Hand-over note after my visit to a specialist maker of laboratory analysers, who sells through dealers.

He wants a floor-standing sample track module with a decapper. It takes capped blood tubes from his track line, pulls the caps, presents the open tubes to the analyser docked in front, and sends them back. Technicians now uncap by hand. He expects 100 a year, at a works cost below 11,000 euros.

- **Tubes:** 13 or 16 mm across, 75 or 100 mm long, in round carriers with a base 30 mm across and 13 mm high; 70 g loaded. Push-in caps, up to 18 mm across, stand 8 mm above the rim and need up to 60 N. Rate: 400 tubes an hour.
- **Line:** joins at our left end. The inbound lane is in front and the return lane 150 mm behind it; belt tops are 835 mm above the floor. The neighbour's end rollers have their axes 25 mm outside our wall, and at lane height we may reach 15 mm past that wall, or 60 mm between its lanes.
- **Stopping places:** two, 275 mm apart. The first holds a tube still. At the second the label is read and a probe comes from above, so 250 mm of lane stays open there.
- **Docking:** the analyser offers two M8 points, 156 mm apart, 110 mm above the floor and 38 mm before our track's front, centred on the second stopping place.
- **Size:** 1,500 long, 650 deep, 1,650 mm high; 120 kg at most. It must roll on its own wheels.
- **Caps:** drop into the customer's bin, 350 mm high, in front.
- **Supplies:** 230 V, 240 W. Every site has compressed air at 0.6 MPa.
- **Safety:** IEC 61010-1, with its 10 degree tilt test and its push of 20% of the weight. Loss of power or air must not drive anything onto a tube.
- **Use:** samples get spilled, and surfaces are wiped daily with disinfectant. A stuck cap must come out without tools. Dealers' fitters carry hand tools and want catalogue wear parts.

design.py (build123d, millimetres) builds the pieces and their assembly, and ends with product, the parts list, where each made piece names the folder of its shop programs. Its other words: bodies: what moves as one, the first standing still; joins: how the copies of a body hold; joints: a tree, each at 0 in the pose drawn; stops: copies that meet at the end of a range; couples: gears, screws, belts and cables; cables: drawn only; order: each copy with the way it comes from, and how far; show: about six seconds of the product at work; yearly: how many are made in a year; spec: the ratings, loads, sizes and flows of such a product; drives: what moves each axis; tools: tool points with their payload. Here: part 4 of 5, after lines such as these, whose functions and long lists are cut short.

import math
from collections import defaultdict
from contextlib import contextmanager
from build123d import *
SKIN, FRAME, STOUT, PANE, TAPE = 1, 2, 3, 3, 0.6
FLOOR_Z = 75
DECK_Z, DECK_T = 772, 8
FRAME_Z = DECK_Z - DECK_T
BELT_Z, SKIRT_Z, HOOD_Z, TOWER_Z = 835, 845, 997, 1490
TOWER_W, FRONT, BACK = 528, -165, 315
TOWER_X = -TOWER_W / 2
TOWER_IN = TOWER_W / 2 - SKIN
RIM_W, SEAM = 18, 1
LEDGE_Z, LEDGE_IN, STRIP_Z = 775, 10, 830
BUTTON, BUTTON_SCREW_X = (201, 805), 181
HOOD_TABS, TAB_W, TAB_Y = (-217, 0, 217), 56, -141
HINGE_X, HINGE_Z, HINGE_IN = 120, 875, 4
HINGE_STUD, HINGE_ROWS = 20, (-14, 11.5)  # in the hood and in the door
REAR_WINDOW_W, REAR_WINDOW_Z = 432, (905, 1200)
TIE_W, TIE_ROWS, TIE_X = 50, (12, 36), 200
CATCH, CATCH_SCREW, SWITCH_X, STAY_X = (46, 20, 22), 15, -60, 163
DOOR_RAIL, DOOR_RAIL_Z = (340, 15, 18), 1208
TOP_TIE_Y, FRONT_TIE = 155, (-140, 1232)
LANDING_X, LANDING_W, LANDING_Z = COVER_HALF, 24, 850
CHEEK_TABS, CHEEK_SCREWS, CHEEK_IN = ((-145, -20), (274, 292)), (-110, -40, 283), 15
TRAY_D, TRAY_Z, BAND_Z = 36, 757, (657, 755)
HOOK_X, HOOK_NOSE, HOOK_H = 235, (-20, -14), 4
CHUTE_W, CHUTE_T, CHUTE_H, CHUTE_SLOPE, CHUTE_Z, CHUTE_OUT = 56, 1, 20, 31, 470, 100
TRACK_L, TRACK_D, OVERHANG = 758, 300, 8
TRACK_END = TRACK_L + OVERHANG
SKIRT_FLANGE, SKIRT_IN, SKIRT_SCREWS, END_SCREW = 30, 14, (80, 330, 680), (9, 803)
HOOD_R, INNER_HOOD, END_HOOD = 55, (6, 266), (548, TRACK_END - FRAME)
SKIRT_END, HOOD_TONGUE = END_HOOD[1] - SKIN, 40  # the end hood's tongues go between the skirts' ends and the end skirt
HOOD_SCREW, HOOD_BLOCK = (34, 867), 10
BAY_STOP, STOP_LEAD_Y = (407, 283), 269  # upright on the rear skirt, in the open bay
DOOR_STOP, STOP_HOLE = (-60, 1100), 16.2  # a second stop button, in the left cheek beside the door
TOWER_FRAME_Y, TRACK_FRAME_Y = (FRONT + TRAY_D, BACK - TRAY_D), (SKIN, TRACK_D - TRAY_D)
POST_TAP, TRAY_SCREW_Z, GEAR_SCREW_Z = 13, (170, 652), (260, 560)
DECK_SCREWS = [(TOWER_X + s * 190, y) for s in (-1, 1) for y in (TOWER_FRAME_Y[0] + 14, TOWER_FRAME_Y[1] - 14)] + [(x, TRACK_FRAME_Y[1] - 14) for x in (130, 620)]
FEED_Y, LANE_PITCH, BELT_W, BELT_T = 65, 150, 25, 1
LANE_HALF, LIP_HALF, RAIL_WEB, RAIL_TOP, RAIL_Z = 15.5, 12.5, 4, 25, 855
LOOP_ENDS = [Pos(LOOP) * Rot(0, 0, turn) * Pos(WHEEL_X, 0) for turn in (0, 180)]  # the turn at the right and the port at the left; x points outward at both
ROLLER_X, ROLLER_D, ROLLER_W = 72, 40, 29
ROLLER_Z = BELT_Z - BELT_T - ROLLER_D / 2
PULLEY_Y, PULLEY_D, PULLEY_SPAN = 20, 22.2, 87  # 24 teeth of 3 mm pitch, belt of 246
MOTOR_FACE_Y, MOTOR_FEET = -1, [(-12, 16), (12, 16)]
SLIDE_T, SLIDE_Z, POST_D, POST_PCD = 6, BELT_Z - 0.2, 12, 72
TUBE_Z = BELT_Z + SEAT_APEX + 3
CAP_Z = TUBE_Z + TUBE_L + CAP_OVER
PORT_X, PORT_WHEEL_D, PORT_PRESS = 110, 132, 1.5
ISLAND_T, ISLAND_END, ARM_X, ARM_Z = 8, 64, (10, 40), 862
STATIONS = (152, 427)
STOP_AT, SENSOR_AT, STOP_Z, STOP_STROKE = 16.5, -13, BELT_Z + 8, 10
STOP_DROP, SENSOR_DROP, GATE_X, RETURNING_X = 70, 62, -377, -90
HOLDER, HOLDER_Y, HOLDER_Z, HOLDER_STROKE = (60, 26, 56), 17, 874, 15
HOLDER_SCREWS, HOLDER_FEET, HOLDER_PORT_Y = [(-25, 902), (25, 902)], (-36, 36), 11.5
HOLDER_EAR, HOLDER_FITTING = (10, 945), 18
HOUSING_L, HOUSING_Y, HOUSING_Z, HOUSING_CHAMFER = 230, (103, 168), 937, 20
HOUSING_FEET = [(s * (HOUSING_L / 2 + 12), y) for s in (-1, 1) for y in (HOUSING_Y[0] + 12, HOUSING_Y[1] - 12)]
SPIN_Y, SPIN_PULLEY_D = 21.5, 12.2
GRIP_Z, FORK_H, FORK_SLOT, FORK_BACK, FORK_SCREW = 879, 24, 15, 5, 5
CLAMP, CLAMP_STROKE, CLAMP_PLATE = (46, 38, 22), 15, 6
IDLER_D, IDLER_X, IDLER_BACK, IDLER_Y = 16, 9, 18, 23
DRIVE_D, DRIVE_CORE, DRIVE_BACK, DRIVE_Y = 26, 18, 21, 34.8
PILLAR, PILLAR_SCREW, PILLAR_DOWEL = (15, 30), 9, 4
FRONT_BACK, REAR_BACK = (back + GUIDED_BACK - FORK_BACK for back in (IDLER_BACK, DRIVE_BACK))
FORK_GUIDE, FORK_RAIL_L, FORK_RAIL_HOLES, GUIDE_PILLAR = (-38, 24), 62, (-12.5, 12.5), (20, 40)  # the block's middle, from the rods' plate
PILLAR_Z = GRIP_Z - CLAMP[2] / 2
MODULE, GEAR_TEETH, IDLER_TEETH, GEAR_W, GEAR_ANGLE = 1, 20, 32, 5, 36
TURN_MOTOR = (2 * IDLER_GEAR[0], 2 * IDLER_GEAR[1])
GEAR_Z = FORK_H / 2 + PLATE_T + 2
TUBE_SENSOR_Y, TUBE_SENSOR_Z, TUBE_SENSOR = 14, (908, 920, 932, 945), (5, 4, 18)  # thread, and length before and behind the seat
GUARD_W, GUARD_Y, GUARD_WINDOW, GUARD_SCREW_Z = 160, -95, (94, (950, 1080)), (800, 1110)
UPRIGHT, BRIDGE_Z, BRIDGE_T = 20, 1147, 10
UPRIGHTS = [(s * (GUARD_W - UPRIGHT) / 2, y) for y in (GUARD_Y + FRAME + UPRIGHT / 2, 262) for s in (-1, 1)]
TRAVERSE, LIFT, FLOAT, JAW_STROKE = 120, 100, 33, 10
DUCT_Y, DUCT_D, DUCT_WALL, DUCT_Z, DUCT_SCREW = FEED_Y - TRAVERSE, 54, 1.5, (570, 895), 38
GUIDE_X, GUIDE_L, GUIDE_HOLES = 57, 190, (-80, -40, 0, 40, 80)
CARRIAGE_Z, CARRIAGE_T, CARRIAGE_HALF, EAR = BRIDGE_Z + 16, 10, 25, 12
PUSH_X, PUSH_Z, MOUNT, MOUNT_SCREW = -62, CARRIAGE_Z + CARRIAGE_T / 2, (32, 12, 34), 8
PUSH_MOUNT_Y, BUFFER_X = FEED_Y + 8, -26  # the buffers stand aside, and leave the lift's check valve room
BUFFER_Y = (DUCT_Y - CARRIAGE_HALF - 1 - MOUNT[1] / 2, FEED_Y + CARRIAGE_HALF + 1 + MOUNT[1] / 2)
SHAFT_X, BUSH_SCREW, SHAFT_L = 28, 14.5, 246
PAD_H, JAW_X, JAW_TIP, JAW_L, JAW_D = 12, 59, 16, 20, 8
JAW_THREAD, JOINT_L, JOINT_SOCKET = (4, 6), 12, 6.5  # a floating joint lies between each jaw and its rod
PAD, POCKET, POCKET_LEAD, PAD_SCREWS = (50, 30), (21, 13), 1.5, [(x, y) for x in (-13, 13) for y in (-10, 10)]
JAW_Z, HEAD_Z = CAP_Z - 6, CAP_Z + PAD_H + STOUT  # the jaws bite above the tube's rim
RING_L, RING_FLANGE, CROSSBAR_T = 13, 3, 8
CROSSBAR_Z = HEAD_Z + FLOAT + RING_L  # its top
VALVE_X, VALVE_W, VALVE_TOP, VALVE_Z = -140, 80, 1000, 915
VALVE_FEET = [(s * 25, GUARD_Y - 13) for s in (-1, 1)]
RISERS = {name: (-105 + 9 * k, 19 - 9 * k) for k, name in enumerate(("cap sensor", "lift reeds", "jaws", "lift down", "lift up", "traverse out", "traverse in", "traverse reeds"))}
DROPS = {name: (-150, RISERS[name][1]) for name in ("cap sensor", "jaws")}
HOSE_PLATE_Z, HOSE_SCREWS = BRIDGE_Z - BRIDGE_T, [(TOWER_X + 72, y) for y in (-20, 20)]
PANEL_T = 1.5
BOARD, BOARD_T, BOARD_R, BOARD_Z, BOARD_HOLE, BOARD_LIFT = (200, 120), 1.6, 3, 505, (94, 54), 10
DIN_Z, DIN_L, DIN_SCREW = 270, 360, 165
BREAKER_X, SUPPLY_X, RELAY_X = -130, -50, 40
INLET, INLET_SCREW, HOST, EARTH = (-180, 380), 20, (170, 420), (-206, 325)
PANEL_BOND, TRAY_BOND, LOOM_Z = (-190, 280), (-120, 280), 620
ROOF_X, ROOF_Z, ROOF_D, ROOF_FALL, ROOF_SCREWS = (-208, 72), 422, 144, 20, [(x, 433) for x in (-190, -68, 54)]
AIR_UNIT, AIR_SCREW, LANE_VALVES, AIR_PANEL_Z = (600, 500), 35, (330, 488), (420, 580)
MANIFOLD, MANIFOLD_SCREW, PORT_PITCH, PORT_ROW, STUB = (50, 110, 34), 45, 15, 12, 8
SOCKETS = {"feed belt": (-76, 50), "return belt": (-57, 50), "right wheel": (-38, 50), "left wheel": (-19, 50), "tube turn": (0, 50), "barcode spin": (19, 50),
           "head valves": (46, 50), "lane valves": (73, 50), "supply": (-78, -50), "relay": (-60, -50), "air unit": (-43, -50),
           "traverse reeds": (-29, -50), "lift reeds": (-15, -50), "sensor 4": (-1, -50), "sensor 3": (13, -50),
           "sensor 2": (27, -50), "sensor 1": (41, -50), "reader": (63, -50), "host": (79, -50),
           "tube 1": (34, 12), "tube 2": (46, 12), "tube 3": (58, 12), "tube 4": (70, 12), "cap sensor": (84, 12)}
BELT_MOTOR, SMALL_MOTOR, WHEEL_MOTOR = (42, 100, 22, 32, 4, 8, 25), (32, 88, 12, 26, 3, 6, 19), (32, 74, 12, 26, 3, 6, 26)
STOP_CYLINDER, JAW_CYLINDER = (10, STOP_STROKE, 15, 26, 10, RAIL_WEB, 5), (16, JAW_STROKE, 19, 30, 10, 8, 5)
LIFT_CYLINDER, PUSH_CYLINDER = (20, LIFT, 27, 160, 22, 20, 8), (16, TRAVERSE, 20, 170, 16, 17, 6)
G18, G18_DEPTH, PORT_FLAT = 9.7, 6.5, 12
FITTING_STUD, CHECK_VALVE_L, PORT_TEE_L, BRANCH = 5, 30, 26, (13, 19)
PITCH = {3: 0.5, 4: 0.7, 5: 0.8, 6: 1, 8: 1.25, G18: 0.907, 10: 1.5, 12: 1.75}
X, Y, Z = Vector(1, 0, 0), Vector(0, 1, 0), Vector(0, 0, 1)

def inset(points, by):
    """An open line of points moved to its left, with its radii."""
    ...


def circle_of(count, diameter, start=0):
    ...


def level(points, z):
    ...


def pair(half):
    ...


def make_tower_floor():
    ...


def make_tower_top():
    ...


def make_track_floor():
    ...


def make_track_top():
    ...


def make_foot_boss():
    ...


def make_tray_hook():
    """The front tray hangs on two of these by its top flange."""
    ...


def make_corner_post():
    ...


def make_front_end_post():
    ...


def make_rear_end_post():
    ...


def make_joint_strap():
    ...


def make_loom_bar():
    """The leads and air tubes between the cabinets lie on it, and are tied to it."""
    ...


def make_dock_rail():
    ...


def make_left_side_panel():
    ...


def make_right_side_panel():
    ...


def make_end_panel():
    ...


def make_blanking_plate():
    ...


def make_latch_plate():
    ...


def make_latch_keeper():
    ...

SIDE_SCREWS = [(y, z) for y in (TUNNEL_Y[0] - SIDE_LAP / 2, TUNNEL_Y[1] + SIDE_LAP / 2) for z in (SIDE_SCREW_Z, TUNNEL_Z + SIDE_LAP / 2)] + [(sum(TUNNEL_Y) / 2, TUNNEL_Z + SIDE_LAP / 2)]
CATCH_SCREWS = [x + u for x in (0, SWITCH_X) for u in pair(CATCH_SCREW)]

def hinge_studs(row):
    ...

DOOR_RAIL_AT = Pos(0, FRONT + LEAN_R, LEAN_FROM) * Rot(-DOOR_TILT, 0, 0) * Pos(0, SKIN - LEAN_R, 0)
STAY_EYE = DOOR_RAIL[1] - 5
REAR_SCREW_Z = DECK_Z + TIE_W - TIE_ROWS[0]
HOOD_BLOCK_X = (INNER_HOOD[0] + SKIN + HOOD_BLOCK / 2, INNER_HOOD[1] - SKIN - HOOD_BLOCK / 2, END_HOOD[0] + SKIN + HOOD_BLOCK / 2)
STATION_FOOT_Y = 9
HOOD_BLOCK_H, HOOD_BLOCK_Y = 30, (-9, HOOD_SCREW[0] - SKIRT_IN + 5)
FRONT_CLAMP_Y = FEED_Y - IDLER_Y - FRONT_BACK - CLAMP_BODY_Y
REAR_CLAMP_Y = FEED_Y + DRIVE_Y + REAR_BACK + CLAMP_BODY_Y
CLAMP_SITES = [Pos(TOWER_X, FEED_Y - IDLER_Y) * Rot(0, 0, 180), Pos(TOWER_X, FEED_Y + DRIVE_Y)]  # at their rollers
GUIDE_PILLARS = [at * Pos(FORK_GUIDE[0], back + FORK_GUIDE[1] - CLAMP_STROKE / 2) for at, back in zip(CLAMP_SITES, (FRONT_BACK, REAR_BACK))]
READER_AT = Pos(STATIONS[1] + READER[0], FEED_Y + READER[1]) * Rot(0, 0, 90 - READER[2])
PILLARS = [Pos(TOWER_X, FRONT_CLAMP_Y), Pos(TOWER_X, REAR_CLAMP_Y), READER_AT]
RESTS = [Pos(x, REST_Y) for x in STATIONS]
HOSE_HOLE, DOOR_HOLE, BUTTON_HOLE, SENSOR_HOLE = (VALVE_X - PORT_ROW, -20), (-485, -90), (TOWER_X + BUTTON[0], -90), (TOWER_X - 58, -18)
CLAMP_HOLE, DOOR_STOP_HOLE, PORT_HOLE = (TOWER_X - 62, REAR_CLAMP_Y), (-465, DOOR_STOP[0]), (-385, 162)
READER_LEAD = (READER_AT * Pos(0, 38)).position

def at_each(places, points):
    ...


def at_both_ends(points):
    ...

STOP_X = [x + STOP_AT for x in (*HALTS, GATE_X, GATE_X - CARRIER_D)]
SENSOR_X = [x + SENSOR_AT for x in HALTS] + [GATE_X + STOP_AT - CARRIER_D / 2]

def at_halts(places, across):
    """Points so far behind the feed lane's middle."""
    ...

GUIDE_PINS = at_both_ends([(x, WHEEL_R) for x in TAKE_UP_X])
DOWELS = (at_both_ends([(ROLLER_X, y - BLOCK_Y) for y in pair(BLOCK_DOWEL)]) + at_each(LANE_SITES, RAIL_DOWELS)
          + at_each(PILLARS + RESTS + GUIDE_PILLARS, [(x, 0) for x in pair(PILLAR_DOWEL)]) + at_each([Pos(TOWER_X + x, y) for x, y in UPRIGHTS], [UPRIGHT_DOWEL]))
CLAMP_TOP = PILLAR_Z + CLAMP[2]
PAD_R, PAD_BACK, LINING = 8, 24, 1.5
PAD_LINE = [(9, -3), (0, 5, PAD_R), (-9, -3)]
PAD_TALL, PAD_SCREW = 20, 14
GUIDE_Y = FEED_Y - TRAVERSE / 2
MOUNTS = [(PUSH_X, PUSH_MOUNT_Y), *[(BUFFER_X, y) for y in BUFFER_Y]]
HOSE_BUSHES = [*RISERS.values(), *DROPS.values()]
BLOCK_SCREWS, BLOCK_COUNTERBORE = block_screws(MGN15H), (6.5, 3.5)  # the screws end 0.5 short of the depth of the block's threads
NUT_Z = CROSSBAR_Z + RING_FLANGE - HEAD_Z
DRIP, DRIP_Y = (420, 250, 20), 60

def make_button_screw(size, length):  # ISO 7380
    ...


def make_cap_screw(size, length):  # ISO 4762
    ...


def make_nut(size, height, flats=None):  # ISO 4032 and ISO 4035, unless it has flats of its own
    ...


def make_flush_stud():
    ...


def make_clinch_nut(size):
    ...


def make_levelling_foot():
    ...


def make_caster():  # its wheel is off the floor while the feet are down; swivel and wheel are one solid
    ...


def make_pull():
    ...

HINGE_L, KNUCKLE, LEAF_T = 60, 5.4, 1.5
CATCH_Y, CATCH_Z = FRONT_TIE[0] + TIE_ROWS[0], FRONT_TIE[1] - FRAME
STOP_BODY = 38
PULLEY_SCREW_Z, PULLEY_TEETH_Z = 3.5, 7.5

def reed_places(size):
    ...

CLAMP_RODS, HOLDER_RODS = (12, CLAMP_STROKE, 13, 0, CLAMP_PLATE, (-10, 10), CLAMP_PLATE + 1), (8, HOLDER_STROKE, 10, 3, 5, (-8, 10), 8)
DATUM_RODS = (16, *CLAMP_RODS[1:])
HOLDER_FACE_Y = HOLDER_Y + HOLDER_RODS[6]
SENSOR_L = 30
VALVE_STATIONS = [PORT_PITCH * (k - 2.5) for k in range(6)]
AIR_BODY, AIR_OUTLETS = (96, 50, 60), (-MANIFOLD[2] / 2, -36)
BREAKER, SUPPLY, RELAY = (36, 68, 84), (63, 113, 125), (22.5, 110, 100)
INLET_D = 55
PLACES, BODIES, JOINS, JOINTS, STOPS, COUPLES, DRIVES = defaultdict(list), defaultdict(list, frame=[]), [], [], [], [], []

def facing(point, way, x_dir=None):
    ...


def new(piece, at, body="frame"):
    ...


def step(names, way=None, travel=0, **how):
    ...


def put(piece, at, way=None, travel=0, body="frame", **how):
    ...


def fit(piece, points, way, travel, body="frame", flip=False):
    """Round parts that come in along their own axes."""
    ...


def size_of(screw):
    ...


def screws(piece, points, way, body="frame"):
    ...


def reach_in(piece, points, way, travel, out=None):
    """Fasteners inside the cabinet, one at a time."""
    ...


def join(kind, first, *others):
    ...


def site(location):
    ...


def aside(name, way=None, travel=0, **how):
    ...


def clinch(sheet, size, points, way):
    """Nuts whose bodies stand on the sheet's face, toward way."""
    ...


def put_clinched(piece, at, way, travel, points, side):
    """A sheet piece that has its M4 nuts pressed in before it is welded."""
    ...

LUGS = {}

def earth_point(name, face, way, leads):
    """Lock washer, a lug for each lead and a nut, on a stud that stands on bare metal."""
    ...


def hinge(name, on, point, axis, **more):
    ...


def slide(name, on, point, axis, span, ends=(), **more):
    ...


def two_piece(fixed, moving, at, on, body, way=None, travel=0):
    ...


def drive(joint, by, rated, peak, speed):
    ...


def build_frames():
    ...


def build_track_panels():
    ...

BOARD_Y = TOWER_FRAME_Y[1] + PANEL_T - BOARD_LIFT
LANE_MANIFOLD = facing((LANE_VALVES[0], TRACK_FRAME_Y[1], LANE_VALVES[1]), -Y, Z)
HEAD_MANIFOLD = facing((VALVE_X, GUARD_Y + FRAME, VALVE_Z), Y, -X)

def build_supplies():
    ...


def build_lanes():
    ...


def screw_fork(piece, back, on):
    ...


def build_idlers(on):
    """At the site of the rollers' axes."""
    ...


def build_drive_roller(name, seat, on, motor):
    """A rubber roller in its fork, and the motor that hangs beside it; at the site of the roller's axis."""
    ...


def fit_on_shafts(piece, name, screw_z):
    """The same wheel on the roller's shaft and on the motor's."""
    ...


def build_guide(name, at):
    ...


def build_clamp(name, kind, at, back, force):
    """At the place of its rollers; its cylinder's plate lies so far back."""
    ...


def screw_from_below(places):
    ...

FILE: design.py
def build_fixed_stations():
    step([new("Pillar", at * Pos(0, 0, DECK_Z)) for at in PILLARS], Z, 100)
    for name, at in zip(("front clamp", "rear clamp"), GUIDE_PILLARS):
        build_guide(name, at)
    screw_from_below(PILLARS + GUIDE_PILLARS)
    build_clamp("front clamp", "Clamp", CLAMP_SITES[0], FRONT_BACK, (90, 100))
    build_clamp("rear clamp", "Datum", CLAMP_SITES[1], REAR_BACK, (160, 180))
    put("Barcode reader", READER_AT * Pos(0, 0, PILLAR_Z), Z, 30)
    put("Sensor bracket", Pos(TOWER_X, 0), Z, 10)
    heads = [(0, y) for y in pair(PILLAR_SCREW)]
    screws("Button screw M4x35", level(at_each(PILLARS[:1], heads), CLAMP_TOP + STOUT), Z)
    screws("Cap screw M4x30", level(at_each(PILLARS[1:], heads), CLAMP_TOP), Z)
    fit("Tube sensor", [(TOWER_X, TUBE_SENSOR_Y, z) for z in TUBE_SENSOR_Z], -Y, 8, flip=True)
    with aside("back rest", Z, 100), site(RESTS[0]):
        put("Rest pillar", Pos(0, 0, DECK_Z))
        put("Back rest", Pos(0, -PILLAR[1] / 2, GRIP_Z), -Y, 10)
        screws("Button screw M3x20", [(x, -PILLAR[1] / 2 - 15, GRIP_Z) for x in pair(FORK_SCREW)], -Y)
    with aside("spinner", Z, 120):
        put("Rest pillar", RESTS[1] * Pos(0, 0, DECK_Z))
        with site(Pos(STATIONS[1], FEED_Y + SPIN_Y, GRIP_Z)):
            motor = build_drive_roller("barcode spin", screw_fork("Drive fork", DRIVE_BACK, "frame"), "frame", "Spin motor")
            pulleys = fit_on_shafts("Spin pulley", "barcode spin", PULLEY_SCREW_Z)
            belt = put("Spin belt", Pos(0, 0, GEAR_Z + PULLEY_TEETH_Z + 3.5) * Rot(0, 0, GEAR_ANGLE), in_place="wound")  # it goes on with its pulleys
            COUPLES.append({"follows": "barcode spin motor", "drive": "barcode spin", "between": pulleys[::-1], "belt": belt})
            drive("barcode spin", motor, 0.08, 0.2, 360)
    screw_from_below(RESTS)
    with site(Pos(STATIONS[1], 0)):
        with aside("station housing", Z, 180):
            join("weld", put("Station housing", Pos()), put("Housing back", Pos(0, HOUSING_Y[1]), Y, 10))
        screws("Button screw M4x8", level(HOUSING_FEET, DECK_Z + SKIN), Z)


def build_holders():
    for k, x in enumerate(STATIONS, 1):
        name = f"holder {k}"
        with aside(name, Z, 60):
            put("Station bracket", Pos(x, HOLDER_Y))
            with site(Pos(x, HOLDER_FACE_Y, GRIP_Z) * Rot(0, 0, 180)):
                unit = two_piece("Holder cylinder", "Holder rods", Pos(), "frame", name, Y, 20)
                screws("Button screw M4x8", [(u, HOLDER_RODS[6] - STOUT, z - GRIP_Z) for u, z in HOLDER_SCREWS], -Y)
                if k == 1:
                    with site(Pos(0, -PAD_BACK)):
                        join("glue", put("Holder pad", Pos(), -Y, 10, name), put("Pad lining", Pos(), -Y, 10, name))
                        screws("Cap screw M3x30", [(u, inset(PAD_LINE, -LINING)[0][1], 0) for u in pair(PAD_SCREW)], -Y, name)
                else:
                    with site(Pos(0, -IDLER_BACK)):
                        screw_fork("Idler fork", IDLER_BACK, name)
                        build_idlers(name)
                slide(name, "frame", (0, 0, 0), -Y, (0, HOLDER_STROKE), (unit, unit))
                drive(name, unit, 30, 40, 75)
        screws("Button screw M4x8", [(x + u, STATION_FOOT_Y, SKIRT_Z + STOUT) for u in HOLDER_FEET], Z)


CARRIAGE_TOP, PUSH_Y = CARRIAGE_Z + CARRIAGE_T, PUSH_MOUNT_Y + MOUNT[1] / 2
LIFT_PORTS, PUSH_PORTS, JAW_PORT = (-12, 10 - LIFT_CYLINDER[3]), (-10, 10 - PUSH_CYLINDER[3]), 5 - JAW_CYLINDER[3]
LIFT_AT = facing((0, FEED_Y, CARRIAGE_TOP), -Z, -X)
LIFT_FITTINGS = [facing((0, FEED_Y + PORT_FLAT, CARRIAGE_TOP - z), Y, X) for z in LIFT_PORTS]  # at the rod's end and at the cap
PUSH_AT = facing((PUSH_X, PUSH_Y, PUSH_Z), -Y, X)
JAW_SHOULDER = JAW_X - JAW_TIP - JAW_L - JOINT_L
PUSH_SHOULDER, PUSH_THREAD = PUSH_Y - FEED_Y + CARRIAGE_HALF - EAR, (6, EAR + 7)
LIFT_TIP = CARRIAGE_TOP - CROSSBAR_Z + CROSSBAR_T + 2
LIFT_EXTRA, PUSH_EXTRA = LIFT_TIP - LIFT - 44, PUSH_SHOULDER + PUSH_THREAD[1] - 38  # beyond the rods of ISO 6432, which end 44 and 38 from the shoulder


def build_head():
    """At the site of the tube's axis."""
    with aside("lift shafts 1", -Z, 60):
        put("Lift shaft", Pos(-SHAFT_X, 0, HEAD_Z), body="head")
        nut = fit("Stop nut", [(-SHAFT_X, 0, HEAD_Z + NUT_Z + 10)], -Z, 80, "head") + fit("Stop nut", [(-SHAFT_X, 0, HEAD_Z + NUT_Z + 5)], -Z, 80, "head")
    with aside("lift shafts 2", -Z, 60):
        put("Lift shaft", Pos(SHAFT_X, 0, HEAD_Z), body="head")
        for z in (10, 5):
            fit("Stop nut", [(SHAFT_X, 0, HEAD_Z + NUT_Z + z)], -Z, 80, "head")
    fit("Thin nut M8", [(0, 0, CROSSBAR_Z + 4)], -Z, 16, "lift")
    with aside("crossbar", -Z, 70):
        bar = put("Crossbar", Pos(0, 0, CROSSBAR_Z), body="lift")
        rings = fit("Lift ring", [(x, 0, CROSSBAR_Z) for x in pair(SHAFT_X)], Z, 16, "lift")
        join("press", bar, *rings)
    plate = put("Jaw plate", Pos(0, 0, HEAD_Z), -Z, 20, "head")
    fit("Nut M6, thread lock", [(x, 0, HEAD_Z - STOUT) for x in pair(SHAFT_X)], -Z, 8, "head")
    jaws = ((-1, "left jaw"), (1, "right jaw"))
    with aside("pad", -Z, 40):
        put("Contact pad", Pos(0, 0, CAP_Z), body="head")
        fit("Cap sensor", [(0, PAD[1] / 2, JAW_Z)], Y, 8, "head", flip=True)
        for s, name in jaws:
            with aside(name, X * s, 15):  # with thread lock
                at = facing((s * (JAW_TIP + JAW_L), 0, JAW_Z), X * -s)
                put("Cap jaw", at, body=name)
                put("Floating joint", at, X * s, 8, name)
    screws("Cap screw M3x30, thread lock", level(PAD_SCREWS, CAP_Z - POCKET[1]), -Z, "head")
    for s, name in jaws:
        put("Nose nut", facing((s * (JAW_X - STOUT), 0, JAW_Z), X * -s), -Z, 25, "head")
        unit = two_piece("Jaw cylinder", "Jaw rod", facing((s * JAW_X, 0, JAW_Z), X * -s, Y * -s), "head", name, X * s, 25)
        slide(name, "head", (s * JAW_X, 0, JAW_Z), X * -s, (0, JAW_STROKE), (unit, unit))
        drive(name, unit, 70, 80, 50)
    slide("head", "lift", (0, 0, HEAD_Z), Z, (0, FLOAT), ((nut[1], rings[0]), (plate, rings[0])), holds_by="load")


def build_decapper():
    under = BRIDGE_Z - BRIDGE_T
    step([new("Upright", Pos(x, y, DECK_Z)) for x, y in UPRIGHTS], Z, 30)
    screws("Button screw M5x20", level(UPRIGHTS, FRAME_Z), -Z)
    with aside("decapper", Z, 260):
        put("Bridge", Pos(0, 0, BRIDGE_Z))
        hose_plate = put("Hose plate", Pos(-TOWER_X, 0, HOSE_PLATE_Z), -Z, 10)
        with site(Pos(-TOWER_X, 0)):
            screws("Button screw M4x10", level(HOSE_SCREWS, HOSE_PLATE_Z - FRAME), -Z)
            join("snap", hose_plate, *fit("Cable bush", level(HOSE_BUSHES, HOSE_PLATE_Z), Z, 8))
        put("Profile rail", Pos(GUIDE_X, GUIDE_Y, BRIDGE_Z), Z, 20)
        screws("Cap screw M3x14", [(GUIDE_X, GUIDE_Y + y, BRIDGE_Z + 5.5) for y in GUIDE_HOLES], Z)
        put("Rail block", Pos(GUIDE_X, FEED_Y, BRIDGE_Z), Y, 70, "traverse")
        step([new("Buffer mount", Pos(x, y, BRIDGE_Z)) for x, y in MOUNTS[1:]], Z, 20)
        screws("Button screw M4x16", [(x + u, y, under) for x, y in MOUNTS[1:] for u in pair(MOUNT_SCREW)], -Z)
        with aside("carriage", Z, 210):  # the lift's ports look back
            plate = put("Carriage plate", Pos(0, FEED_Y, CARRIAGE_Z), body="traverse")
            lifter = two_piece("Lift cylinder", "Lift rod", LIFT_AT, "traverse", "lift", Z, 210)
            fit("Lift mounting nut", [(0, FEED_Y, CARRIAGE_Z)], -Z, 200, "traverse")
        screws("Cap screw M3x10", [(GUIDE_X + x, FEED_Y + y, CARRIAGE_TOP - BLOCK_COUNTERBORE[1]) for x, y in BLOCK_SCREWS], Z, "traverse")
        buffers = []
        for s, y in zip((-1, 1), BUFFER_Y):
            buffers += fit("Shock absorber", [(BUFFER_X, y - s * MOUNT[1] / 2, PUSH_Z)], Y * s, 16, flip=True)
            fit("Absorber nut", [(BUFFER_X, y + s * MOUNT[1] / 2, PUSH_Z)], Y * s, 22)
        with aside("traverse cylinder", path=[[0, 25, 0], [0, 0, 200]]):  # its ports look up
            put("Cylinder mount", Pos(*MOUNTS[0], BRIDGE_Z))
            unit = two_piece("Traverse cylinder", "Traverse rod", PUSH_AT, "frame", "traverse", Y, 55)
            fit("Traverse mounting nut", [(PUSH_X, PUSH_Y - MOUNT[1], PUSH_Z)], -Y, 40)
        screws("Button screw M4x16", [(PUSH_X + u, PUSH_MOUNT_Y, under) for u in pair(MOUNT_SCREW)], -Z)
        fit("Nut M6, thread lock", [(PUSH_X, FEED_Y - CARRIAGE_HALF, PUSH_Z)], -Y, 10, "traverse")
        slide("traverse", "frame", (0, FEED_Y, CARRIAGE_Z), -Y, (0, TRAVERSE), ((plate, buffers[1]), (plate, buffers[0])), after={"lift": LIFT})
        drive("traverse", unit, 75, 90, 200)
        step([new("Ball bushing", Pos(x, FEED_Y, CARRIAGE_TOP), "traverse") for x in pair(SHAFT_X)], Z, 30)
        screws("Button screw M4x16", [(x, FEED_Y + y, CARRIAGE_TOP + 6) for x in pair(SHAFT_X) for y in pair(BUSH_SCREW)], Z, "traverse")
        step([new(piece, at, "traverse") for piece, at in zip(("Check valve", "Port tee"), LIFT_FITTINGS)], Y, 8)
        slide("lift", "traverse", (0, FEED_Y, CROSSBAR_Z), Z, (0, LIFT), (lifter, lifter))
        drive("lift", lifter, 115, 140, 150)
        with site(Pos(0, FEED_Y)):
            build_head()
    screws("Button screw M5x20", level(UPRIGHTS, BRIDGE_Z), Z)
    put("Guard", Pos(0, GUARD_Y), -Y, 20)
    screws("Button screw M4x8", [(x, GUARD_Y, z) for x, _ in UPRIGHTS[:2] for z in GUARD_SCREW_Z], -Y)


def fit_stop_button(point, way, sheet):
    fit("Stop button", [point], way, STOP_BODY + 4)
    fit("Panel nut M16", [Vector(point) - way * sheet], -way, STOP_BODY + 2)


def build_deck():
    with aside("deck", Z, 120):
        deck = put("Deck", Pos(0, 0, DECK_Z))
        join("press", deck, *fit("Dowel 3x12", level(DOWELS, FRAME_Z), Z, 14), *fit("Dowel 6x14", level(GUIDE_PINS, FRAME_Z), Z, 16))
        build_lanes()
        join("clamp", put("Sample tube", Pos(TOWER_X, FEED_Y, TUBE_Z), Z, 40, "carrier"), "Carrier spring-1")
        put("Tube cap", Pos(TOWER_X, FEED_Y, CAP_Z), Z, 20, "cap")
        build_fixed_stations()
        with site(Pos(TOWER_X, 0)):
            build_decapper()
        with aside("head valves", Z, 30):
            put("Valve plate", Pos(VALVE_X, GUARD_Y))
            put("Valve manifold", HEAD_MANIFOLD, Y, 10)
            screws("Button screw M4x8", [(VALVE_X, GUARD_Y, VALVE_Z + z) for z in pair(MANIFOLD_SCREW)], -Y)
        screws("Button screw M4x8", [(VALVE_X + x, y, DECK_Z + FRAME) for x, y in VALVE_FEET], Z)
    for x, y in DECK_SCREWS:
        reach_in("Button screw M5x8", [(x, y, FRAME_Z - FRAME)], -Z, 70, [Y * math.copysign(80, y)])
    for piece, face, way in (("Front skirt", 0, -Y), ("Rear skirt", TRACK_D, Y)):
        with aside(piece.lower(), way, 40):
            channel = put(piece, Pos(0, face))
            clinch(channel, 5, [(x, face - way.Y * SKIRT_IN, DECK_Z + FRAME) for x in SKIRT_SCREWS], Z)
            clinch(channel, 4, [(x, face - way.Y * SKIRT_IN, SKIRT_Z - FRAME) for x in HOOD_BLOCK_X], -Z)
            clinch(channel, 4, [(SKIRT_END - FRAME, face - way.Y * END_SCREW[0], END_SCREW[1])], -X)
            if piece == "Front skirt":
                clinch(channel, 4, [(x + u, STATION_FOOT_Y, SKIRT_Z - FRAME) for x in STATIONS for u in HOLDER_FEET], -Z)
                join("snap", channel, *fit("Cable bush", [(x, HOLDER_PORT_Y, SKIRT_Z) for x in STATIONS], Z, 8))
            else:
                fit_stop_button((*BAY_STOP, SKIRT_Z), Z, FRAME)
    for x in STATIONS:
        for sheet, z, way, travel, out in (("Front skirt-1", DECK_Z + FRAME, Z, 30, [Y * 23.5, Z * 80]), ("Track top-1", FRAME_Z - FRAME, -Z, 90, [Y * 320])):
            reach_in("Cable bush", [(x, HOLDER_PORT_Y, z)], way, travel, out)
            join("snap", f"Cable bush-{len(PLACES['Cable bush'])}", sheet)
    reach_in("Button screw M5x16", [(x, SKIRT_IN, FRAME_Z - FRAME) for x in SKIRT_SCREWS], -Z, 90, [Y * 320])
    screws("Button screw M5x16", [(x, TRACK_D - SKIRT_IN, FRAME_Z) for x in SKIRT_SCREWS], -Z)
    build_holders()


def build_duct():
    with aside("duct", path=[[0, 0, -170], [0, -320, 0]]):  # TIG welded
        duct = put("Cap duct", Pos(0, DUCT_Y, DUCT_Z[0]))
        join("weld", duct, put("Duct flange", Pos(0, DUCT_Y, FRAME_Z), Z, 140), put("Chute", Pos(0, FRONT, CHUTE_Z) * Rot(CHUTE_SLOPE, 0, 0), -Z, 60))
    reach_in("Button screw M4x8", [(x, DUCT_Y, FRAME_Z - FRAME) for x in pair(DUCT_SCREW)], -Z, 60, [Y * -150])
    join("rests", put("Duct liner", Pos(0, DUCT_Y, DUCT_Z[1]), path=[[0, 0, 100], [0, -150, 0]]), duct)
    with aside("drip tray", path=[[0, 0, 30], [0, -360, 0]]), site(Pos(0, DRIP_Y, FLOOR_Z)):  # TIG welded all along both ends, and tested with water
        channel = put("Drip tray", Pos())
        join("weld", channel, *step([new("Tray end", Pos(x, 0)) for x in pair((DRIP[0] - CHUTE_T) / 2)], Z, 30))
    join("rests", channel, "Tower floor-1")


def glaze(name, cover, inside):
    with site(inside):
        join("glue", put(f"{name} tape", Pos(), Z, 160), cover, put(f"{name} pane", Pos(0, 0, TAPE), Z, 160))


def build_housing():
    with aside("housing", Z, 600):  # welded, and ground flush
        strip = put("Button strip", Pos())
        clinch(strip, 4, [(x, TAB_Y, STRIP_Z - SKIN) for x in HOOD_TABS], -Z)
        ties = [put_clinched("Cross tie", Pos(0, *FRONT_TIE), Z, 20, [(x, CATCH_Y, FRONT_TIE[1]) for x in CATCH_SCREWS], Z),
                put_clinched("Cross tie", Pos(0, TOP_TIE_Y, TOWER_Z - SKIN), Z, 20, [(x, TOP_TIE_Y + y, TOWER_Z - SKIN - FRAME) for x in pair(TIE_X) for y in TIE_ROWS], -Z),
                put_clinched("Cross tie", facing((0, BACK - SKIN, DECK_Z + TIE_W), Y, X), Y, 20, [(x, BACK - SKIN - FRAME, REAR_SCREW_Z) for x in pair(TIE_X)], -Y)]
        cheeks = [put_clinched("Left cheek", Pos(-TOWER_W / 2, 0), -X, 40, [(SKIN - TOWER_W / 2, y, z) for y, z in SIDE_SCREWS], X), put("Right cheek", Pos(TOWER_W / 2, 0), X, 40)]
        for s, side in zip((-1, 1), cheeks):
            rim = put("Cheek rim", Pos(s * (TOWER_W - RIM_W) / 2, 0), X * s, 30)
            join("weld", side, strip, *ties, rim)
            join("weld", rim, *[put(piece, Pos(s * LANDING_X, 0), X * -s, 30) for piece in ("Front landing", "Rear landing")])
        fit_stop_button((-TOWER_W / 2, *DOOR_STOP), -X, SKIN)
        put("Cable clip", facing((BUTTON_SCREW_X, FRONT + LEDGE_IN + SKIN, BUTTON[1]), Y, Z), Y, 10)
        screws("Button screw M3x6", [(BUTTON_SCREW_X, FRONT + LEDGE_IN, BUTTON[1])], -Y)
        fit("Start button", [(BUTTON[0], FRONT + LEDGE_IN, BUTTON[1])], -Y, 36)
        fit("Panel nut M12", [(BUTTON[0], FRONT + LEDGE_IN + SKIN, BUTTON[1])], Y, 34)
        catch = put("Touch latch", Pos(0, CATCH_Y, CATCH_Z), -Z, 10)
        put("Door switch", Pos(SWITCH_X, CATCH_Y, CATCH_Z), -Z, 10)
        screws("Button screw M4x30", [(x, CATCH_Y, CATCH_Z - CATCH[2]) for x in CATCH_SCREWS], -Z)
    for x in pair(TOWER_W / 2 - CHEEK_IN):
        for y in CHEEK_SCREWS:
            reach_in("Button screw M5x8", [(x, y, DECK_Z + SKIN)], Z, 120, [X * (-x / 8), Y * math.copysign(160, y)])
    put("Side pane", Pos(-TOWER_W / 2, 0), -X, 70)
    screws("Button screw M4x8", [(-TOWER_W / 2 - PANE, y, z) for y, z in SIDE_SCREWS], -X)
    with aside("front hood", path=[[0, -40, 0], [0, -360, 20]]):
        hood, door = put("Front hood", Pos()), put("Door", Pos(), -Y, 20, "door")
        rail = put("Door rail", DOOR_RAIL_AT, Y, 20, "door")
        join("weld", door, rail)
        skins = list(zip((hood, door), ("frame", "door"), map(hinge_studs, HINGE_ROWS)))
        for skin, body, studs in skins:
            join("press", skin, *fit("Flush stud", studs, -Y, 12, body, flip=True))
        leaves = [two_piece("Hinge frame leaf", "Hinge door leaf", Pos(x, FRONT + HINGE_IN, HINGE_Z), "frame", "door", Y, 20) for x in pair(HINGE_X)]
        for _, body, studs in skins:
            fit("Nut M4", [Vector(p) + Y * (SKIN + LEAF_T) for p in studs], Y, 10, body)
        join("glue", put("Switch magnet", DOOR_RAIL_AT * Pos(SWITCH_X, FRAME, 0), Y, 10, "door"), rail)
        join("glue", put("Door tape", Pos(), Y, 20, "door"), door, put("Door pane", Pos(), Y, 20, "door"))
    # The open door's weight turns with 1.8 N m, and its hinges hold 2.2: it stays where it is let go. The latch needs 6.5 N to throw it ajar.
    hinge("door", "frame", (0, FRONT + HINGE_IN, HINGE_Z), X, range=[0, 90], holds_by=leaves[0])
    # A push of half a degree past 0 frees the latch, and the two wire stays take the open door just before it meets the hood
    STOPS.extend([{"joint": "door", "at": 0, "between": [rail, catch]}, {"joint": "door", "at": 90, "between": [door, hood]}])
    for x in HOOD_TABS:
        reach_in("Button screw M4x8", [(x, TAB_Y, STRIP_Z + SKIN)], Z, 70, [X * (HOOD_TABS[0] + 20 - x), Y * 500])
    with aside("rear cover", Y, 160):
        glaze("Rear", put("Rear cover", Pos()), facing((0, BACK - SKIN, sum(REAR_WINDOW_Z) / 2), -Y, X))
    screws("Button screw M4x8", [(x, TOP_TIE_Y + y, TOWER_Z) for x in pair(TIE_X) for y in TIE_ROWS], Z)
    screws("Button screw M4x8", [(x, BACK, REAR_SCREW_Z) for x in pair(TIE_X)], Y)


def build_hoods():
    middle = TRACK_D / 2
    for x in HOOD_BLOCK_X:
        step([new("Hood block", Pos(x, y, SKIRT_Z) * Rot(0, 0, turn)) for y, turn in ((SKIRT_IN, 0), (TRACK_D - SKIRT_IN, 180))], Z, 10)
        screws("Button screw M4x35", [(x, y, SKIRT_Z + HOOD_BLOCK_H) for y in (SKIRT_IN, TRACK_D - SKIRT_IN)], Z)
    for name, (x0, x1), closure, arches in (("Inner", INNER_HOOD, "Hood arch", zip(INNER_HOOD, (-X, X))), ("End", END_HOOD, "Hood end", [(END_HOOD[0], -X)])):
        with aside(f"{name.lower()} hood", Z, 160):  # welded, and ground flush
            wrap = put(f"{name} hood", Pos((x0 + x1) / 2, middle))
            join("weld", wrap, put("Hood arch", Pos(x0, middle), -X, 10), put(closure, Pos(x1 - SKIN, middle), X, 10))
            glaze(name, wrap, facing(((x0 + x1) / 2, middle, HOOD_Z - SKIN), -Z, X))
        for face, way in arches:
            screws("Button screw M4x8", [(face, y, HOOD_SCREW[1]) for y in (HOOD_SCREW[0], TRACK_D - HOOD_SCREW[0])], way)
    put("End skirt", Pos(TRACK_END - FRAME, 0), X, 10)
    screws("Button screw M4x8", [(TRACK_END, y, END_SCREW[1]) for y in (END_SCREW[0], TRACK_D - END_SCREW[0])], X)


def build_trays():
    for piece, x, y, half in (("Tower rear tray", TOWER_X, BACK, TOWER_IN), ("Track rear tray", TRACK_L / 2, TRACK_D, TRACK_L / 2)):
        places = [(x + u, z) for u in pair(half - POST_TAP) for z in TRAY_SCREW_Z]
        fit("Tray standoff", [(u, y - TRAY_D, z) for u, z in places], Y, 10)
        with aside(piece.lower(), Y, 50):
            panel = put(piece, Pos(x, y) * Rot(0, 0, 180))
            if piece == "Tower rear tray":
                join("press", panel, *fit("Earth stud", [(x + TRAY_BOND[0], y, TRAY_BOND[1])], Y, 12, flip=True))
                earth_point("tray", (x + TRAY_BOND[0], y - SKIN, TRAY_BOND[1]), -Y, (Z,))
        screws("Black screw M4x8", [(u, y, z) for u, z in places], Y)
    columns = [TOWER_X + u for u in pair(TOWER_IN - POST_TAP)]
    magnets = fit("Magnet catch", [(x, FRONT + TRAY_D, TRAY_SCREW_Z[0]) for x in columns], -Y, 10)
    fit("Tray standoff", [(x, FRONT + TRAY_D, TRAY_SCREW_Z[1]) for x in columns], -Y, 10)
    with aside("front tray", path=[[0, 0, HOOK_H + 1], [0, -150, 0]]):
        panel = put("Front tray", Pos(TOWER_X, FRONT))
        join("glue", put("Band", Pos(TOWER_X, FRONT, BAND_Z[0]), -Y, 45), panel)
    join("magnet", panel, *magnets)
    screws("Black screw M4x8", [(x, FRONT, TRAY_SCREW_Z[1]) for x in columns], -Y)


build_frames()
build_track_panels()
build_supplies()
build_deck()
build_hoods()
with site(Pos(TOWER_X, 0)):
    build_duct()
    build_housing()
build_trays()

RUN_IN, RUN = GATE_X + 2 * STOP_AT - TOWER_X, STATIONS[1] - TOWER_X
JOINTS.append({"name": "carrier", "type": "turn-slide", "on": "frame", "moves": "carrier", "at": [TOWER_X, FEED_Y, BELT_Z], "axis": [1, 0, 0], "about": [0, 0, 1],
               "range": {"slide": [RUN_IN, RUN], "turn": [-1440, 0]}, "after": {"lift": LIFT, "stop 1": STOP_STROKE, "stop 2": STOP_STROKE}})
STOPS.extend({"joint": "carrier.slide", "at": at, "between": ["Carrier-1", other]} for at, other in ((RUN_IN, "Stop pin-4"), (RUN, "Stop pin-3")))
slide("cap", "head", (TOWER_X, FEED_Y, CAP_Z), -Z, (0, 420), loose=True, after={"lift": LIFT, "traverse": TRAVERSE})


# ---------------------------------------------------------------- Cables and air tubes

# Mains 230 V 1.2 A: inlet with switch and fuse, two-pole breaker, supply; earth from the inlet to a stud of its own, and on to the supply.
#   A second stud bonds the tower's frame and its rear tray; all mains lies under the drip roof, and everything else is at 24 V or less.
# 24 V 10 A from the supply to the board, fused at 10 A; the board makes 5 V 0.5 A for its controller, the encoders and the reader.
#   Sensors and valves have a resettable fuse of 0.5 A each.
# Switched 24 V: from the board through the safety relay's contacts and back. The door switch or either stop button opens them (their break contacts
#   are in series), which stops all motors and drops all valves, the dump valve too; the green button resets the relay. The four have a lead each to the relay.
# Six gear motors: a bridge of the board each, which limits the current, and reverses the wheels; one six-core lead carries motor and encoder.
#   Belts 0.9 A rated and 1.8 peak, tube turn 0.9 and 1.9, wheels 0.3 and 0.9, spin 0.3 and 0.75: with all at their peak the board takes 8.7 A.
# Eleven valves and the dump valve, 17 mA each: two transistor arrays; one lead to each manifold, one to the air unit and its pressure switch.
# Four carrier sensors, four tube sensors, the cap sensor and four reed switches: a divider input each. Barcode reader and host: an RS-232 port each.
# Air at 0.45 MPa: a tube of 6 to each manifold, and a tube of 4 from a 5/2 valve to each port of a cylinder. One with a spring takes port A, and port B
#   is plugged; stops 4 and 5 take A and B of one valve. The jaws share a valve, by a tube between their side ports, and the left one's end port is plugged.
#   A valve at rest feeds B, which holds the head up and over the lane: a coil that drops never drives it at a tube. The check valve in the lift's
#   lower port keeps it up when the air is dumped; A, which lowers it, opens that valve by a pilot tube from the tee in the upper port.
# Leads sag before the board's sockets and before the roof, so that drops fall off them there.
CABLES = []
BEND = 4  # in diameters
PORT_A, PORT_B = 1, -1  # the sides of a manifold
LEAD, THIN_LEAD, WIRE, AIR, AIR_MAIN = (5, "dark grey rubber"), (3.5, "black rubber"), 2.5, (4, "black plastic"), (6, "blue plastic")

def cable(kind, *corners, on="frame", loop_to=None):
    """Straight runs with round corners; loop_to is a moving body and the corners on it, which a free loop reaches."""
    through = []
    for body, points in [(on, corners)] + [loop_to] * bool(loop_to):
        points = [Vector(p) for p in points]
        ways = [(b - a).normalized() for a, b in zip(points, points[1:])]
        stations = [(points[0], ways[0])]
        for here, a, b in zip(points[1:], ways, ways[1:]):
            reach = BEND * kind[0] * math.tan(math.radians(a.get_angle(b)) / 2)
            stations += [(here - a * reach, a), (here + b * reach, b)] * (reach > 0.2)
        stations.append((points[-1], ways[-1]))
        through += [[body, list(p), list(way)] for k, (p, way) in enumerate(stations) if k == 0 or (p - stations[k - 1][0]).length > 0.3]
    CABLES.append({"d": kind[0], "finish": kind[1], "through": through})


def socket(name):
    return Vector(TOWER_X + SOCKETS[name][0], BOARD_Y - BOARD_T, BOARD_Z + SOCKETS[name][1])


def loom(start, lane, x):
    """Forward from a socket or port, down a little, up into its own lane of the loom."""
    return [start, start - Y * 12, (start.X, lane, start.Z - 18), (start.X, lane, LOOM_Z), (x, lane, LOOM_Z)]


def rise(start, lane, x, y, z):
    return loom(start, lane, x) + [(x, lane, LOOM_Z + 45), (x, y, LOOM_Z + 95), (x, y, z)]


def port(manifold, station, side):
    return (manifold * Pos(side * PORT_ROW, VALVE_STATIONS[station], MANIFOLD[2] + STUB)).position


def manifold_feed(manifold, side):
    return (manifold * Pos(side * PORT_ROW, -MANIFOLD[1] / 2 - STUB, MANIFOLD[2] / 2)).position


def wire_supplies():
    back = TOWER_FRAME_Y[1]
    inlet = Vector(TOWER_X + INLET[0], back + PANEL_T - INLET_D, INLET[1])
    upper, lower = LUGS["mains"]
    terminal = lambda x, size, side, u=0, depth=24: Vector(TOWER_X + x + u, back - depth, DIN_Z + side * size[2] / 2)
    for u, colour in ((-8, "brown"), (8, "blue")):
        top, low, feed = terminal(BREAKER_X, BREAKER, 1, u), terminal(BREAKER_X, BREAKER, -1, u), terminal(SUPPLY_X, SUPPLY, -1, -u)
        start = inlet + Vector(0, 0, u + 4)
        cable((WIRE, f"{colour} plastic"), start, start - Y * 20, (top.X, start.Y - 20, start.Z), (top.X, top.Y, start.Z), top)
        cable((WIRE, f"{colour} plastic"), low, (low.X, low.Y, DIN_Z - 85 + u / 2), (feed.X, feed.Y, DIN_Z - 85 + u / 2), feed)
    earth, start, feed = (WIRE, "#8fb52c plastic"), inlet - Z * 16, terminal(SUPPLY_X, SUPPLY, -1, 0, 44)
    cable(earth, start, start - Y * 20, (upper.X, start.Y - 20, start.Z), upper + Z * (start.Z - upper.Z), upper)
    cable(earth, lower, lower - Z * 20, (lower.X, feed.Y, DIN_Z - 20), (lower.X, feed.Y, DIN_Z - 100), (feed.X, feed.Y, DIN_Z - 100), feed)
    for start, (end,), z in zip(LUGS["panel"], (LUGS["tray"], LUGS["frame"]), (325, 210)):
        cable(earth, start, (start.X, start.Y, z), (end.X, end.Y, z), end)
    eave, low, high = back - ROOF_D - 16, DIN_Z + 70, DIN_Z + 100
    for name, end in (("supply", terminal(SUPPLY_X, SUPPLY, 1, -8, 44)), ("relay", terminal(RELAY_X, RELAY, 1, -5, 36))):
        start = socket(name)
        cable(LEAD, start, start - Y * 12, (start.X, eave, ROOF_Z), (start.X, eave, low), (end.X, end.Y, high), end)
    start, end = socket("host"), Vector(TOWER_X + HOST[0], back + PANEL_T - 18, HOST[1])
    cable(THIN_LEAD, start, start - Y * 30, (end.X, start.Y - 30, end.Z), end)
    switch = Vector(TOWER_X + SWITCH_X - CATCH[0] / 2, CATCH_Y + 5, CATCH_Z - CATCH[2] / 2)
    button = Vector(BUTTON_HOLE[0], FRONT + LEDGE_IN + 32, BUTTON[1])
    stop, beside = Vector(*BAY_STOP, SKIRT_Z - STOP_BODY), (TOWER_X + ROOF_X[1] + 45, STOP_LANE)
    bay_lead = [stop, stop - Z * 7, (stop.X, STOP_LEAD_Y, DECK_Z + 12), (stop.X, STOP_LEAD_Y, LOOM_Z + 70), (stop.X, STOP_LANE, LOOM_Z), (*beside, LOOM_Z)]
    for lead, (x, y), u, depth in (([switch, (DOOR_HOLE[0], switch.Y, switch.Z), (DOOR_HOLE[0], switch.Y, 1170), (*DOOR_HOLE, 1100)], DOOR_HOLE, 0, 56),
                                   ([button, (*BUTTON_HOLE, button.Z)], BUTTON_HOLE, 7, 56), (bay_lead, beside, 6, 24),
                                   ([(STOP_BODY - TOWER_W, *DOOR_STOP), (*DOOR_STOP_HOLE, DOOR_STOP[1])], DOOR_STOP_HOLE, -7, 50)):
        end = terminal(RELAY_X, RELAY, 1, u, depth)
        cable(THIN_LEAD, *lead, (x, y, DIN_Z + 40), (end.X, end.Y, high - 15), end)


LANES = dict(zip((name for name in SOCKETS if name not in ("supply", "relay", "host")), [*range(210, 119, -6), *range(60, 35, -6)]))
TUBE_LANES, STOP_LANE = [114 - 6 * k for k in range(8)], 216


def wire_track():
    def lead(kind, name, x, y, z, *more, **loop):
        cable(kind, *rise(socket(name), LANES[name], x, y, z), *more, **loop)

    for name, (x, y) in zip(("feed belt", "return belt"), at_both_ends([(ROLLER_X, MOTOR_FACE_Y + BELT_MOTOR[1] - 9)])):
        cable(LEAD, *loom(socket(name), LANES[name], x), (x, y, LOOM_Z + 20), (x, y, ROLLER_Z - PULLEY_SPAN - BELT_MOTOR[0] / 2 - STUB))
    (turn,), (gateway,), tail = at_each(LOOP_ENDS[:1], [(0, 0)]), at_each(LOOP_ENDS[1:], [(PORT_X, 0)]), ARM_Z + STOUT + WHEEL_MOTOR[1] + STUB
    lead(LEAD, "right wheel", *turn, SLIDE_Z - SLIDE_T - WHEEL_MOTOR[1] - STUB)
    lead(LEAD, "left wheel", *PORT_HOLE, tail + 25, (*gateway, tail + 25), (*gateway, tail))
    tail = GRIP_Z + FORK_H / 2 - SMALL_MOTOR[1] - STUB
    lead(LEAD, "barcode spin", STATIONS[1] + TURN_MOTOR[0], FEED_Y + SPIN_Y + TURN_MOTOR[1], tail)
    x, y = TOWER_X + TURN_MOTOR[0], FEED_Y + DRIVE_Y + TURN_MOTOR[1]
    lead(LEAD, "tube turn", x, y - CLAMP_STROKE / 2, LOOM_Z + 110, loop_to=("rear clamp", [(x, y, tail - 3), (x, y, tail)]))
    lead(THIN_LEAD, "reader", READER_LEAD.X, READER_LEAD.Y, GRIP_Z, (READER_AT * Pos(0, 20, GRIP_Z)).position)
    web = LANE_HALF + RAIL_WEB
    for k, (drop, end) in enumerate(zip(at_halts(SENSOR_X, SENSOR_DROP), at_halts(SENSOR_X, web + SENSOR_L - RAIL_WEB)), 1):
        lead(THIN_LEAD, f"sensor {k}", *drop, STOP_Z, (*end, STOP_Z))
    for k, z in enumerate(TUBE_SENSOR_Z, 1):
        x, y = SENSOR_HOLE[0] + 4.5 * (2.5 - k), SENSOR_HOLE[1]
        lead(THIN_LEAD, f"tube {k}", x, y, z, (TOWER_X, y, z), (TOWER_X, TUBE_SENSOR_Y - TUBE_SENSOR[2], z))
    stops = zip(at_halts(STOP_X, STOP_DROP), at_halts(STOP_X, web + STOP_CYLINDER[3] + STUB))
    for (station, side, lane), (drop, end) in zip(((5, PORT_A, 5), (3, PORT_A, 3), (0, PORT_A, 0), (4, PORT_A, 4), (4, PORT_B, 6)), stops):
        cable(AIR, *rise(port(LANE_MANIFOLD, station, side), TUBE_LANES[lane], *drop, STOP_Z), (*end, STOP_Z))
    for station, x in zip((2, 1), STATIONS):
        cable(AIR, *rise(port(LANE_MANIFOLD, station, PORT_A), TUBE_LANES[station], x, HOLDER_PORT_Y, HOLDER_Z - HOLDER_FITTING))
    end, lane = manifold_feed(LANE_MANIFOLD, -1), LANES["lane valves"]
    cable(LEAD, *loom(socket("lane valves"), lane, end.X + 30), (end.X + 30, lane, end.Z), end + X * 30, end)
    unit, (w, d, h) = Vector(AIR_UNIT[0], TRACK_FRAME_Y[1], AIR_UNIT[1]), AIR_BODY
    end = unit + Vector(-30, -d / 2, h / 2 + STUB)
    cable(THIN_LEAD, *loom(socket("air unit"), LANES["air unit"], end.X), (end.X, end.Y, LOOM_Z - 30), end)
    near, far = (unit + Vector(-w / 2 - STUB, y, 0) for y in AIR_OUTLETS)
    cable(AIR_MAIN, near, manifold_feed(LANE_MANIFOLD, 1))
    cable(AIR_MAIN, far, *rise(far - X * 40, TUBE_LANES[7] - 2, *manifold_feed(HEAD_MANIFOLD, 1)))
    lead(LEAD, "head valves", *manifold_feed(HEAD_MANIFOLD, -1))


def wire_head():
    axis, above = Vector(TOWER_X, FEED_Y), HOSE_PLATE_Z + 22
    start = port(HEAD_MANIFOLD, 1, PORT_A)
    cable(AIR, start, (start.X, FRONT_CLAMP_Y, start.Z), (TOWER_X + 70, FRONT_CLAMP_Y, GRIP_Z), (TOWER_X + CLAMP[0] / 2 + STUB, FRONT_CLAMP_Y, GRIP_Z))
    start, under = port(HEAD_MANIFOLD, 0, PORT_A), FRAME_Z - 24
    cable(AIR, start, (*HOSE_HOLE, start.Z), (*HOSE_HOLE, under), (start.X, 75, under), (CLAMP_HOLE[0], 75, under), (*CLAMP_HOLE, under), (*CLAMP_HOLE, GRIP_Z),
          (TOWER_X - CLAMP[0] / 2 - STUB, REAR_CLAMP_Y, GRIP_Z))

    def riser(name, valve, z):
        """From a socket of the board, or from a valve's station and side, up through its bush."""
        x, y = RISERS[name]
        if not valve:
            return THIN_LEAD, *rise(socket(name), LANES[name], x, y, z)
        start = port(HEAD_MANIFOLD, *valve)
        return AIR, start, (start.X, y, start.Z), (x, y, start.Z), (x, y, z)

    jaw, sensor = axis + Vector(JAW_X + JAW_CYLINDER[3] + STUB, 0, JAW_Z), axis + Vector(0, PAD[1] / 2 + TUBE_SENSOR[2], JAW_Z)
    tie = jaw + Vector(20, 18, 42)
    for name, valve, on_head in (("jaws", (4, PORT_A), [jaw + Vector(20, 0, 34), jaw + X * 20, jaw]),
                                 ("cap sensor", None, [tie + Z * 16, tie, sensor + Vector(0, 15, 42), sensor + Y * 15, sensor])):
        cable(*riser(name, valve, above), (*DROPS[name], above), (*DROPS[name], HOSE_PLATE_Z - 8), loop_to=("head", on_head))
    left, right = (axis + Vector(x, 0, JAW_Z + JAW_CYLINDER[2] / 2 + STUB) for x in pair(JAW_X - JAW_PORT))
    cable(AIR, left, left + Z * 17, left + Vector(24, 22, 17), right + Vector(-24, 22, 17), right + Z * 17, right, on="head")
    check, tee = (Pos(TOWER_X, 0) * at for at in LIFT_FITTINGS)
    for name, side, fitting in (("lift up", PORT_B, check), ("lift down", PORT_A, tee)):
        end = (fitting * Pos(BRANCH[1], 0, BRANCH[0])).position
        cable(*riser(name, (2, side), above), loop_to=("traverse", [end + Vector(60, 0, 30), end + X * 18, end]))
    low, high = (check * Pos(0, 0, CHECK_VALVE_L)).position, (tee * Pos(0, 0, PORT_TEE_L)).position
    cable(AIR, low, low + Y * 18, (low.X, low.Y + 18, high.Z), high, on="traverse")
    end = axis + Vector(0, LIFT_CYLINDER[2] / 2 + 5, CARRIAGE_TOP - reed_places(LIFT_CYLINDER)[1])
    cable(*riser("lift reeds", None, above), loop_to=("traverse", [end + Vector(60, 18, -30), end + Y * 18, end]))
    radius = PUSH_CYLINDER[2] / 2
    for name, valve, y, z, height in (("traverse in", (3, PORT_B), -PUSH_PORTS[0], radius + STUB, 54), ("traverse out", (3, PORT_A), -PUSH_PORTS[1], radius + STUB, 46),
                                      ("traverse reeds", None, -reed_places(PUSH_CYLINDER)[1], radius + 5, 64)):
        end, x, top = Vector(TOWER_X + PUSH_X, PUSH_Y + y, PUSH_Z + z), RISERS[name][0], PUSH_Z + height
        behind = max(end.Y, 160)
        cable(*riser(name, valve, top), (x, behind, top), (end.X, behind, top), *[(end.X, end.Y, top)] * (behind > end.Y), end)


def hang_stays():
    """Two steel ropes of 1.5, 484 long between their crimped ends, which hang slack behind the shut door's frame."""
    for x in pair(STAY_X):
        eye = (DOOR_RAIL_AT * Pos(TOWER_X + x, STAY_EYE, -DOOR_RAIL[2] / 2)).position
        start = Vector(TOWER_X + x, CATCH_Y, CATCH_Z)
        cable((1.5, "stainless steel"), start, start + Vector(0, -1, -6), loop_to=("door", [eye + Z * 8, eye]))


wire_supplies()
wire_track()
wire_head()
hang_stays()


# ---------------------------------------------------------------- Product

def copies(name, piece):
    return [at * piece for at in PLACES[name]]


def made(material, finish, *names, **more):
    return {name: {"folder": name.lower().replace(" ", "_"), "material": material, "finish": finish, **more} for name in names}


def bought(what, finish, grams, *threads, **more):
    return {"bought": what, "finish": finish, "grams": grams, **({"threads": [t for group in threads for t in group]} if threads else {}), **more}


def male(size, span, pitch=None):
    return [{"male": True, "d": size, "pitch": pitch or PITCH[size], "from": [0, 0, span[0]], "to": [0, 0, span[1]]}]


def tapped(size, points, way, depth, pitch=None):
    return [{"male": False, "d": size, "pitch": pitch or PITCH[size], "from": list(p), "to": list(Vector(p) + way * depth)} for p in points]


def gearmotor(name, what, size, grams):
    return {name: bought(what, "dark grey paint", grams, tapped(size[4], level(circle_of(2, size[3]), 0), -Z, 7)), f"{name} shaft": bought(what, "steel", size[5] ** 2 * (size[6] + 10) * 0.006)}


def round_cylinder(names, what, size, pitch, grams, *rod_thread, sockets=()):
    ports = tapped(G18, [(0, PORT_FLAT, z) for z in sockets], -Y, G18_DEPTH)
    return {names[0]: bought(what, "stainless steel", grams[0], male(size[4], (0, size[5]), pitch), ports), names[1]: bought(what, "chrome", grams[1], *rod_thread)}


def bearing(name, what, grams):
    return {f"{name} {ring} ring": bought(what, "steel", weight) for ring, weight in zip(("outer", "inner"), grams)}


SCREW_STANDARDS = {"Button screw": ("ISO7380", "stainless steel"), "Black screw": ("ISO7380", "blackened steel"), "Cap screw": ("ISO4762", "stainless steel"),
                   "Countersunk screw": ("ISO10642", "stainless steel"), "Set screw": ("ISO4026", "blackened steel"), "Hex bolt": ("ISO4017", "zinc steel")}
FASTENERS = {name: {"bought": f"{standard} {size_of(name)}", "finish": finish} for name in PLACES for kind, (standard, finish) in SCREW_STANDARDS.items() if name.startswith(kind)}
FASTENERS |= {name: {"bought": standard} for name, standard in {
    "Nut M4": "ISO4032 M4", "Nut M6": "ISO4032 M6", "Nut M6, thread lock": "ISO4032 M6", "Nut M8": "ISO4032 M8", "Thin nut M8": "ISO4035 M8", "Thin nut M12": "ISO4035 M12", "Panel nut M12": "ISO4035 M12x1",
    "Absorber nut": "ISO4035 M8x1", "Stop nut": "ISO4035 M10x1", "Nose nut": "ISO4035 M10x1", "Washer M5": "ISO7089 M5", "Washer M8": "ISO7089 M8",
    "Earth stud": "STUD M4x10", "Clinch nut M3": "CLINCH M3", "Clinch nut M4": "CLINCH M4", "Clinch nut M5": "CLINCH M5", "Board standoff": "STANDOFF M3x10",
    "Panel nut M16": "ISO4035 M16x1", "Dowel 3x12": "ISO2338 3x12", "Dowel 6x14": "ISO2338 6x14", "Shaft clip": "DIN6799 4"}.items()}

WHITE, BLACK, GREY = "#e4e4df paint", "black paint", "#55565c paint"
ALUMINIUM, STAINLESS, STEEL = "aluminium 6061-T6", "stainless steel 304", "steel DC01"
CLAMP_NAME, DATUM_NAME = (f"twin-rod air cylinder {size[0]} x {CLAMP_STROKE}, spring return" for size in (CLAMP_RODS, DATUM_RODS))
HOLDER_NAME = "flat twin-rod air cylinder 8 x 15, spring return"
HINGE_NAME, IDLER_NAME = "concealed torque hinge 60, 1.1 N m", "urethane guide roller 16 x 13 on a sealed bearing"
GUIDE_NAME, FORK_GUIDE_NAME = f"profile rail guide MGN15H, {GUIDE_L} long", f"stainless profile rail guide MGN12H, {FORK_RAIL_L} long"

if __name__ == "__main__":
    assembly = Compound(children=[
        *copies("Tower floor", make_tower_floor()),  # Tower floor
        *copies("Tower top", make_tower_top()),  # Tower top
        *copies("Corner post", make_corner_post()),  # Corner post
        *copies("Clinch nut M4", make_clinch_nut(4)),  # Clinch nut M4
        *copies("Joint strap", make_joint_strap()),  # Joint strap
        *copies("Left side panel", make_left_side_panel()),  # Left side panel
        *copies("Right side panel", make_right_side_panel()),  # Right side panel
        *copies("Tray hook", make_tray_hook()),  # Tray hook
        *copies("Foot boss", make_foot_boss()),  # Foot boss
        *copies("Levelling foot", make_levelling_foot()),  # Levelling foot
        *copies("Caster", make_caster()),  # Caster
        *copies("Thin nut M12", make_nut(12, 6)),  # Thin nut M12
        *copies("Track floor", make_track_floor()),  # Track floor
        *copies("Track top", make_track_top()),  # Track top
        *copies("Front end post", make_front_end_post()),  # Front end post
        *copies("Rear end post", make_rear_end_post()),  # Rear end post
        *copies("Dock rail", make_dock_rail()),  # Dock rail
        *copies("Flush stud", make_flush_stud()),  # Flush stud
        *copies("Loom bar", make_loom_bar()),  # Loom bar
        *copies("Cap screw M6x12", make_cap_screw(6, 12)),  # Cap screw M6x12
        *copies("Nut M6", make_nut(6, 5.2)),  # Nut M6
        *copies("End panel", make_end_panel()),  # End panel
        *copies("Pull", make_pull()),  # Pull
        *copies("Nut M4", make_nut(4, 3.2)),  # Nut M4
        *copies("Blanking plate", make_blanking_plate()),  # Blanking plate
        *copies("Black screw M3x5", make_button_screw(3, 5)),  # Black screw M3x5
        *copies("Latch plate", make_latch_plate()),  # Latch plate
        *copies("Latch keeper", make_latch_keeper()),  # Latch keeper
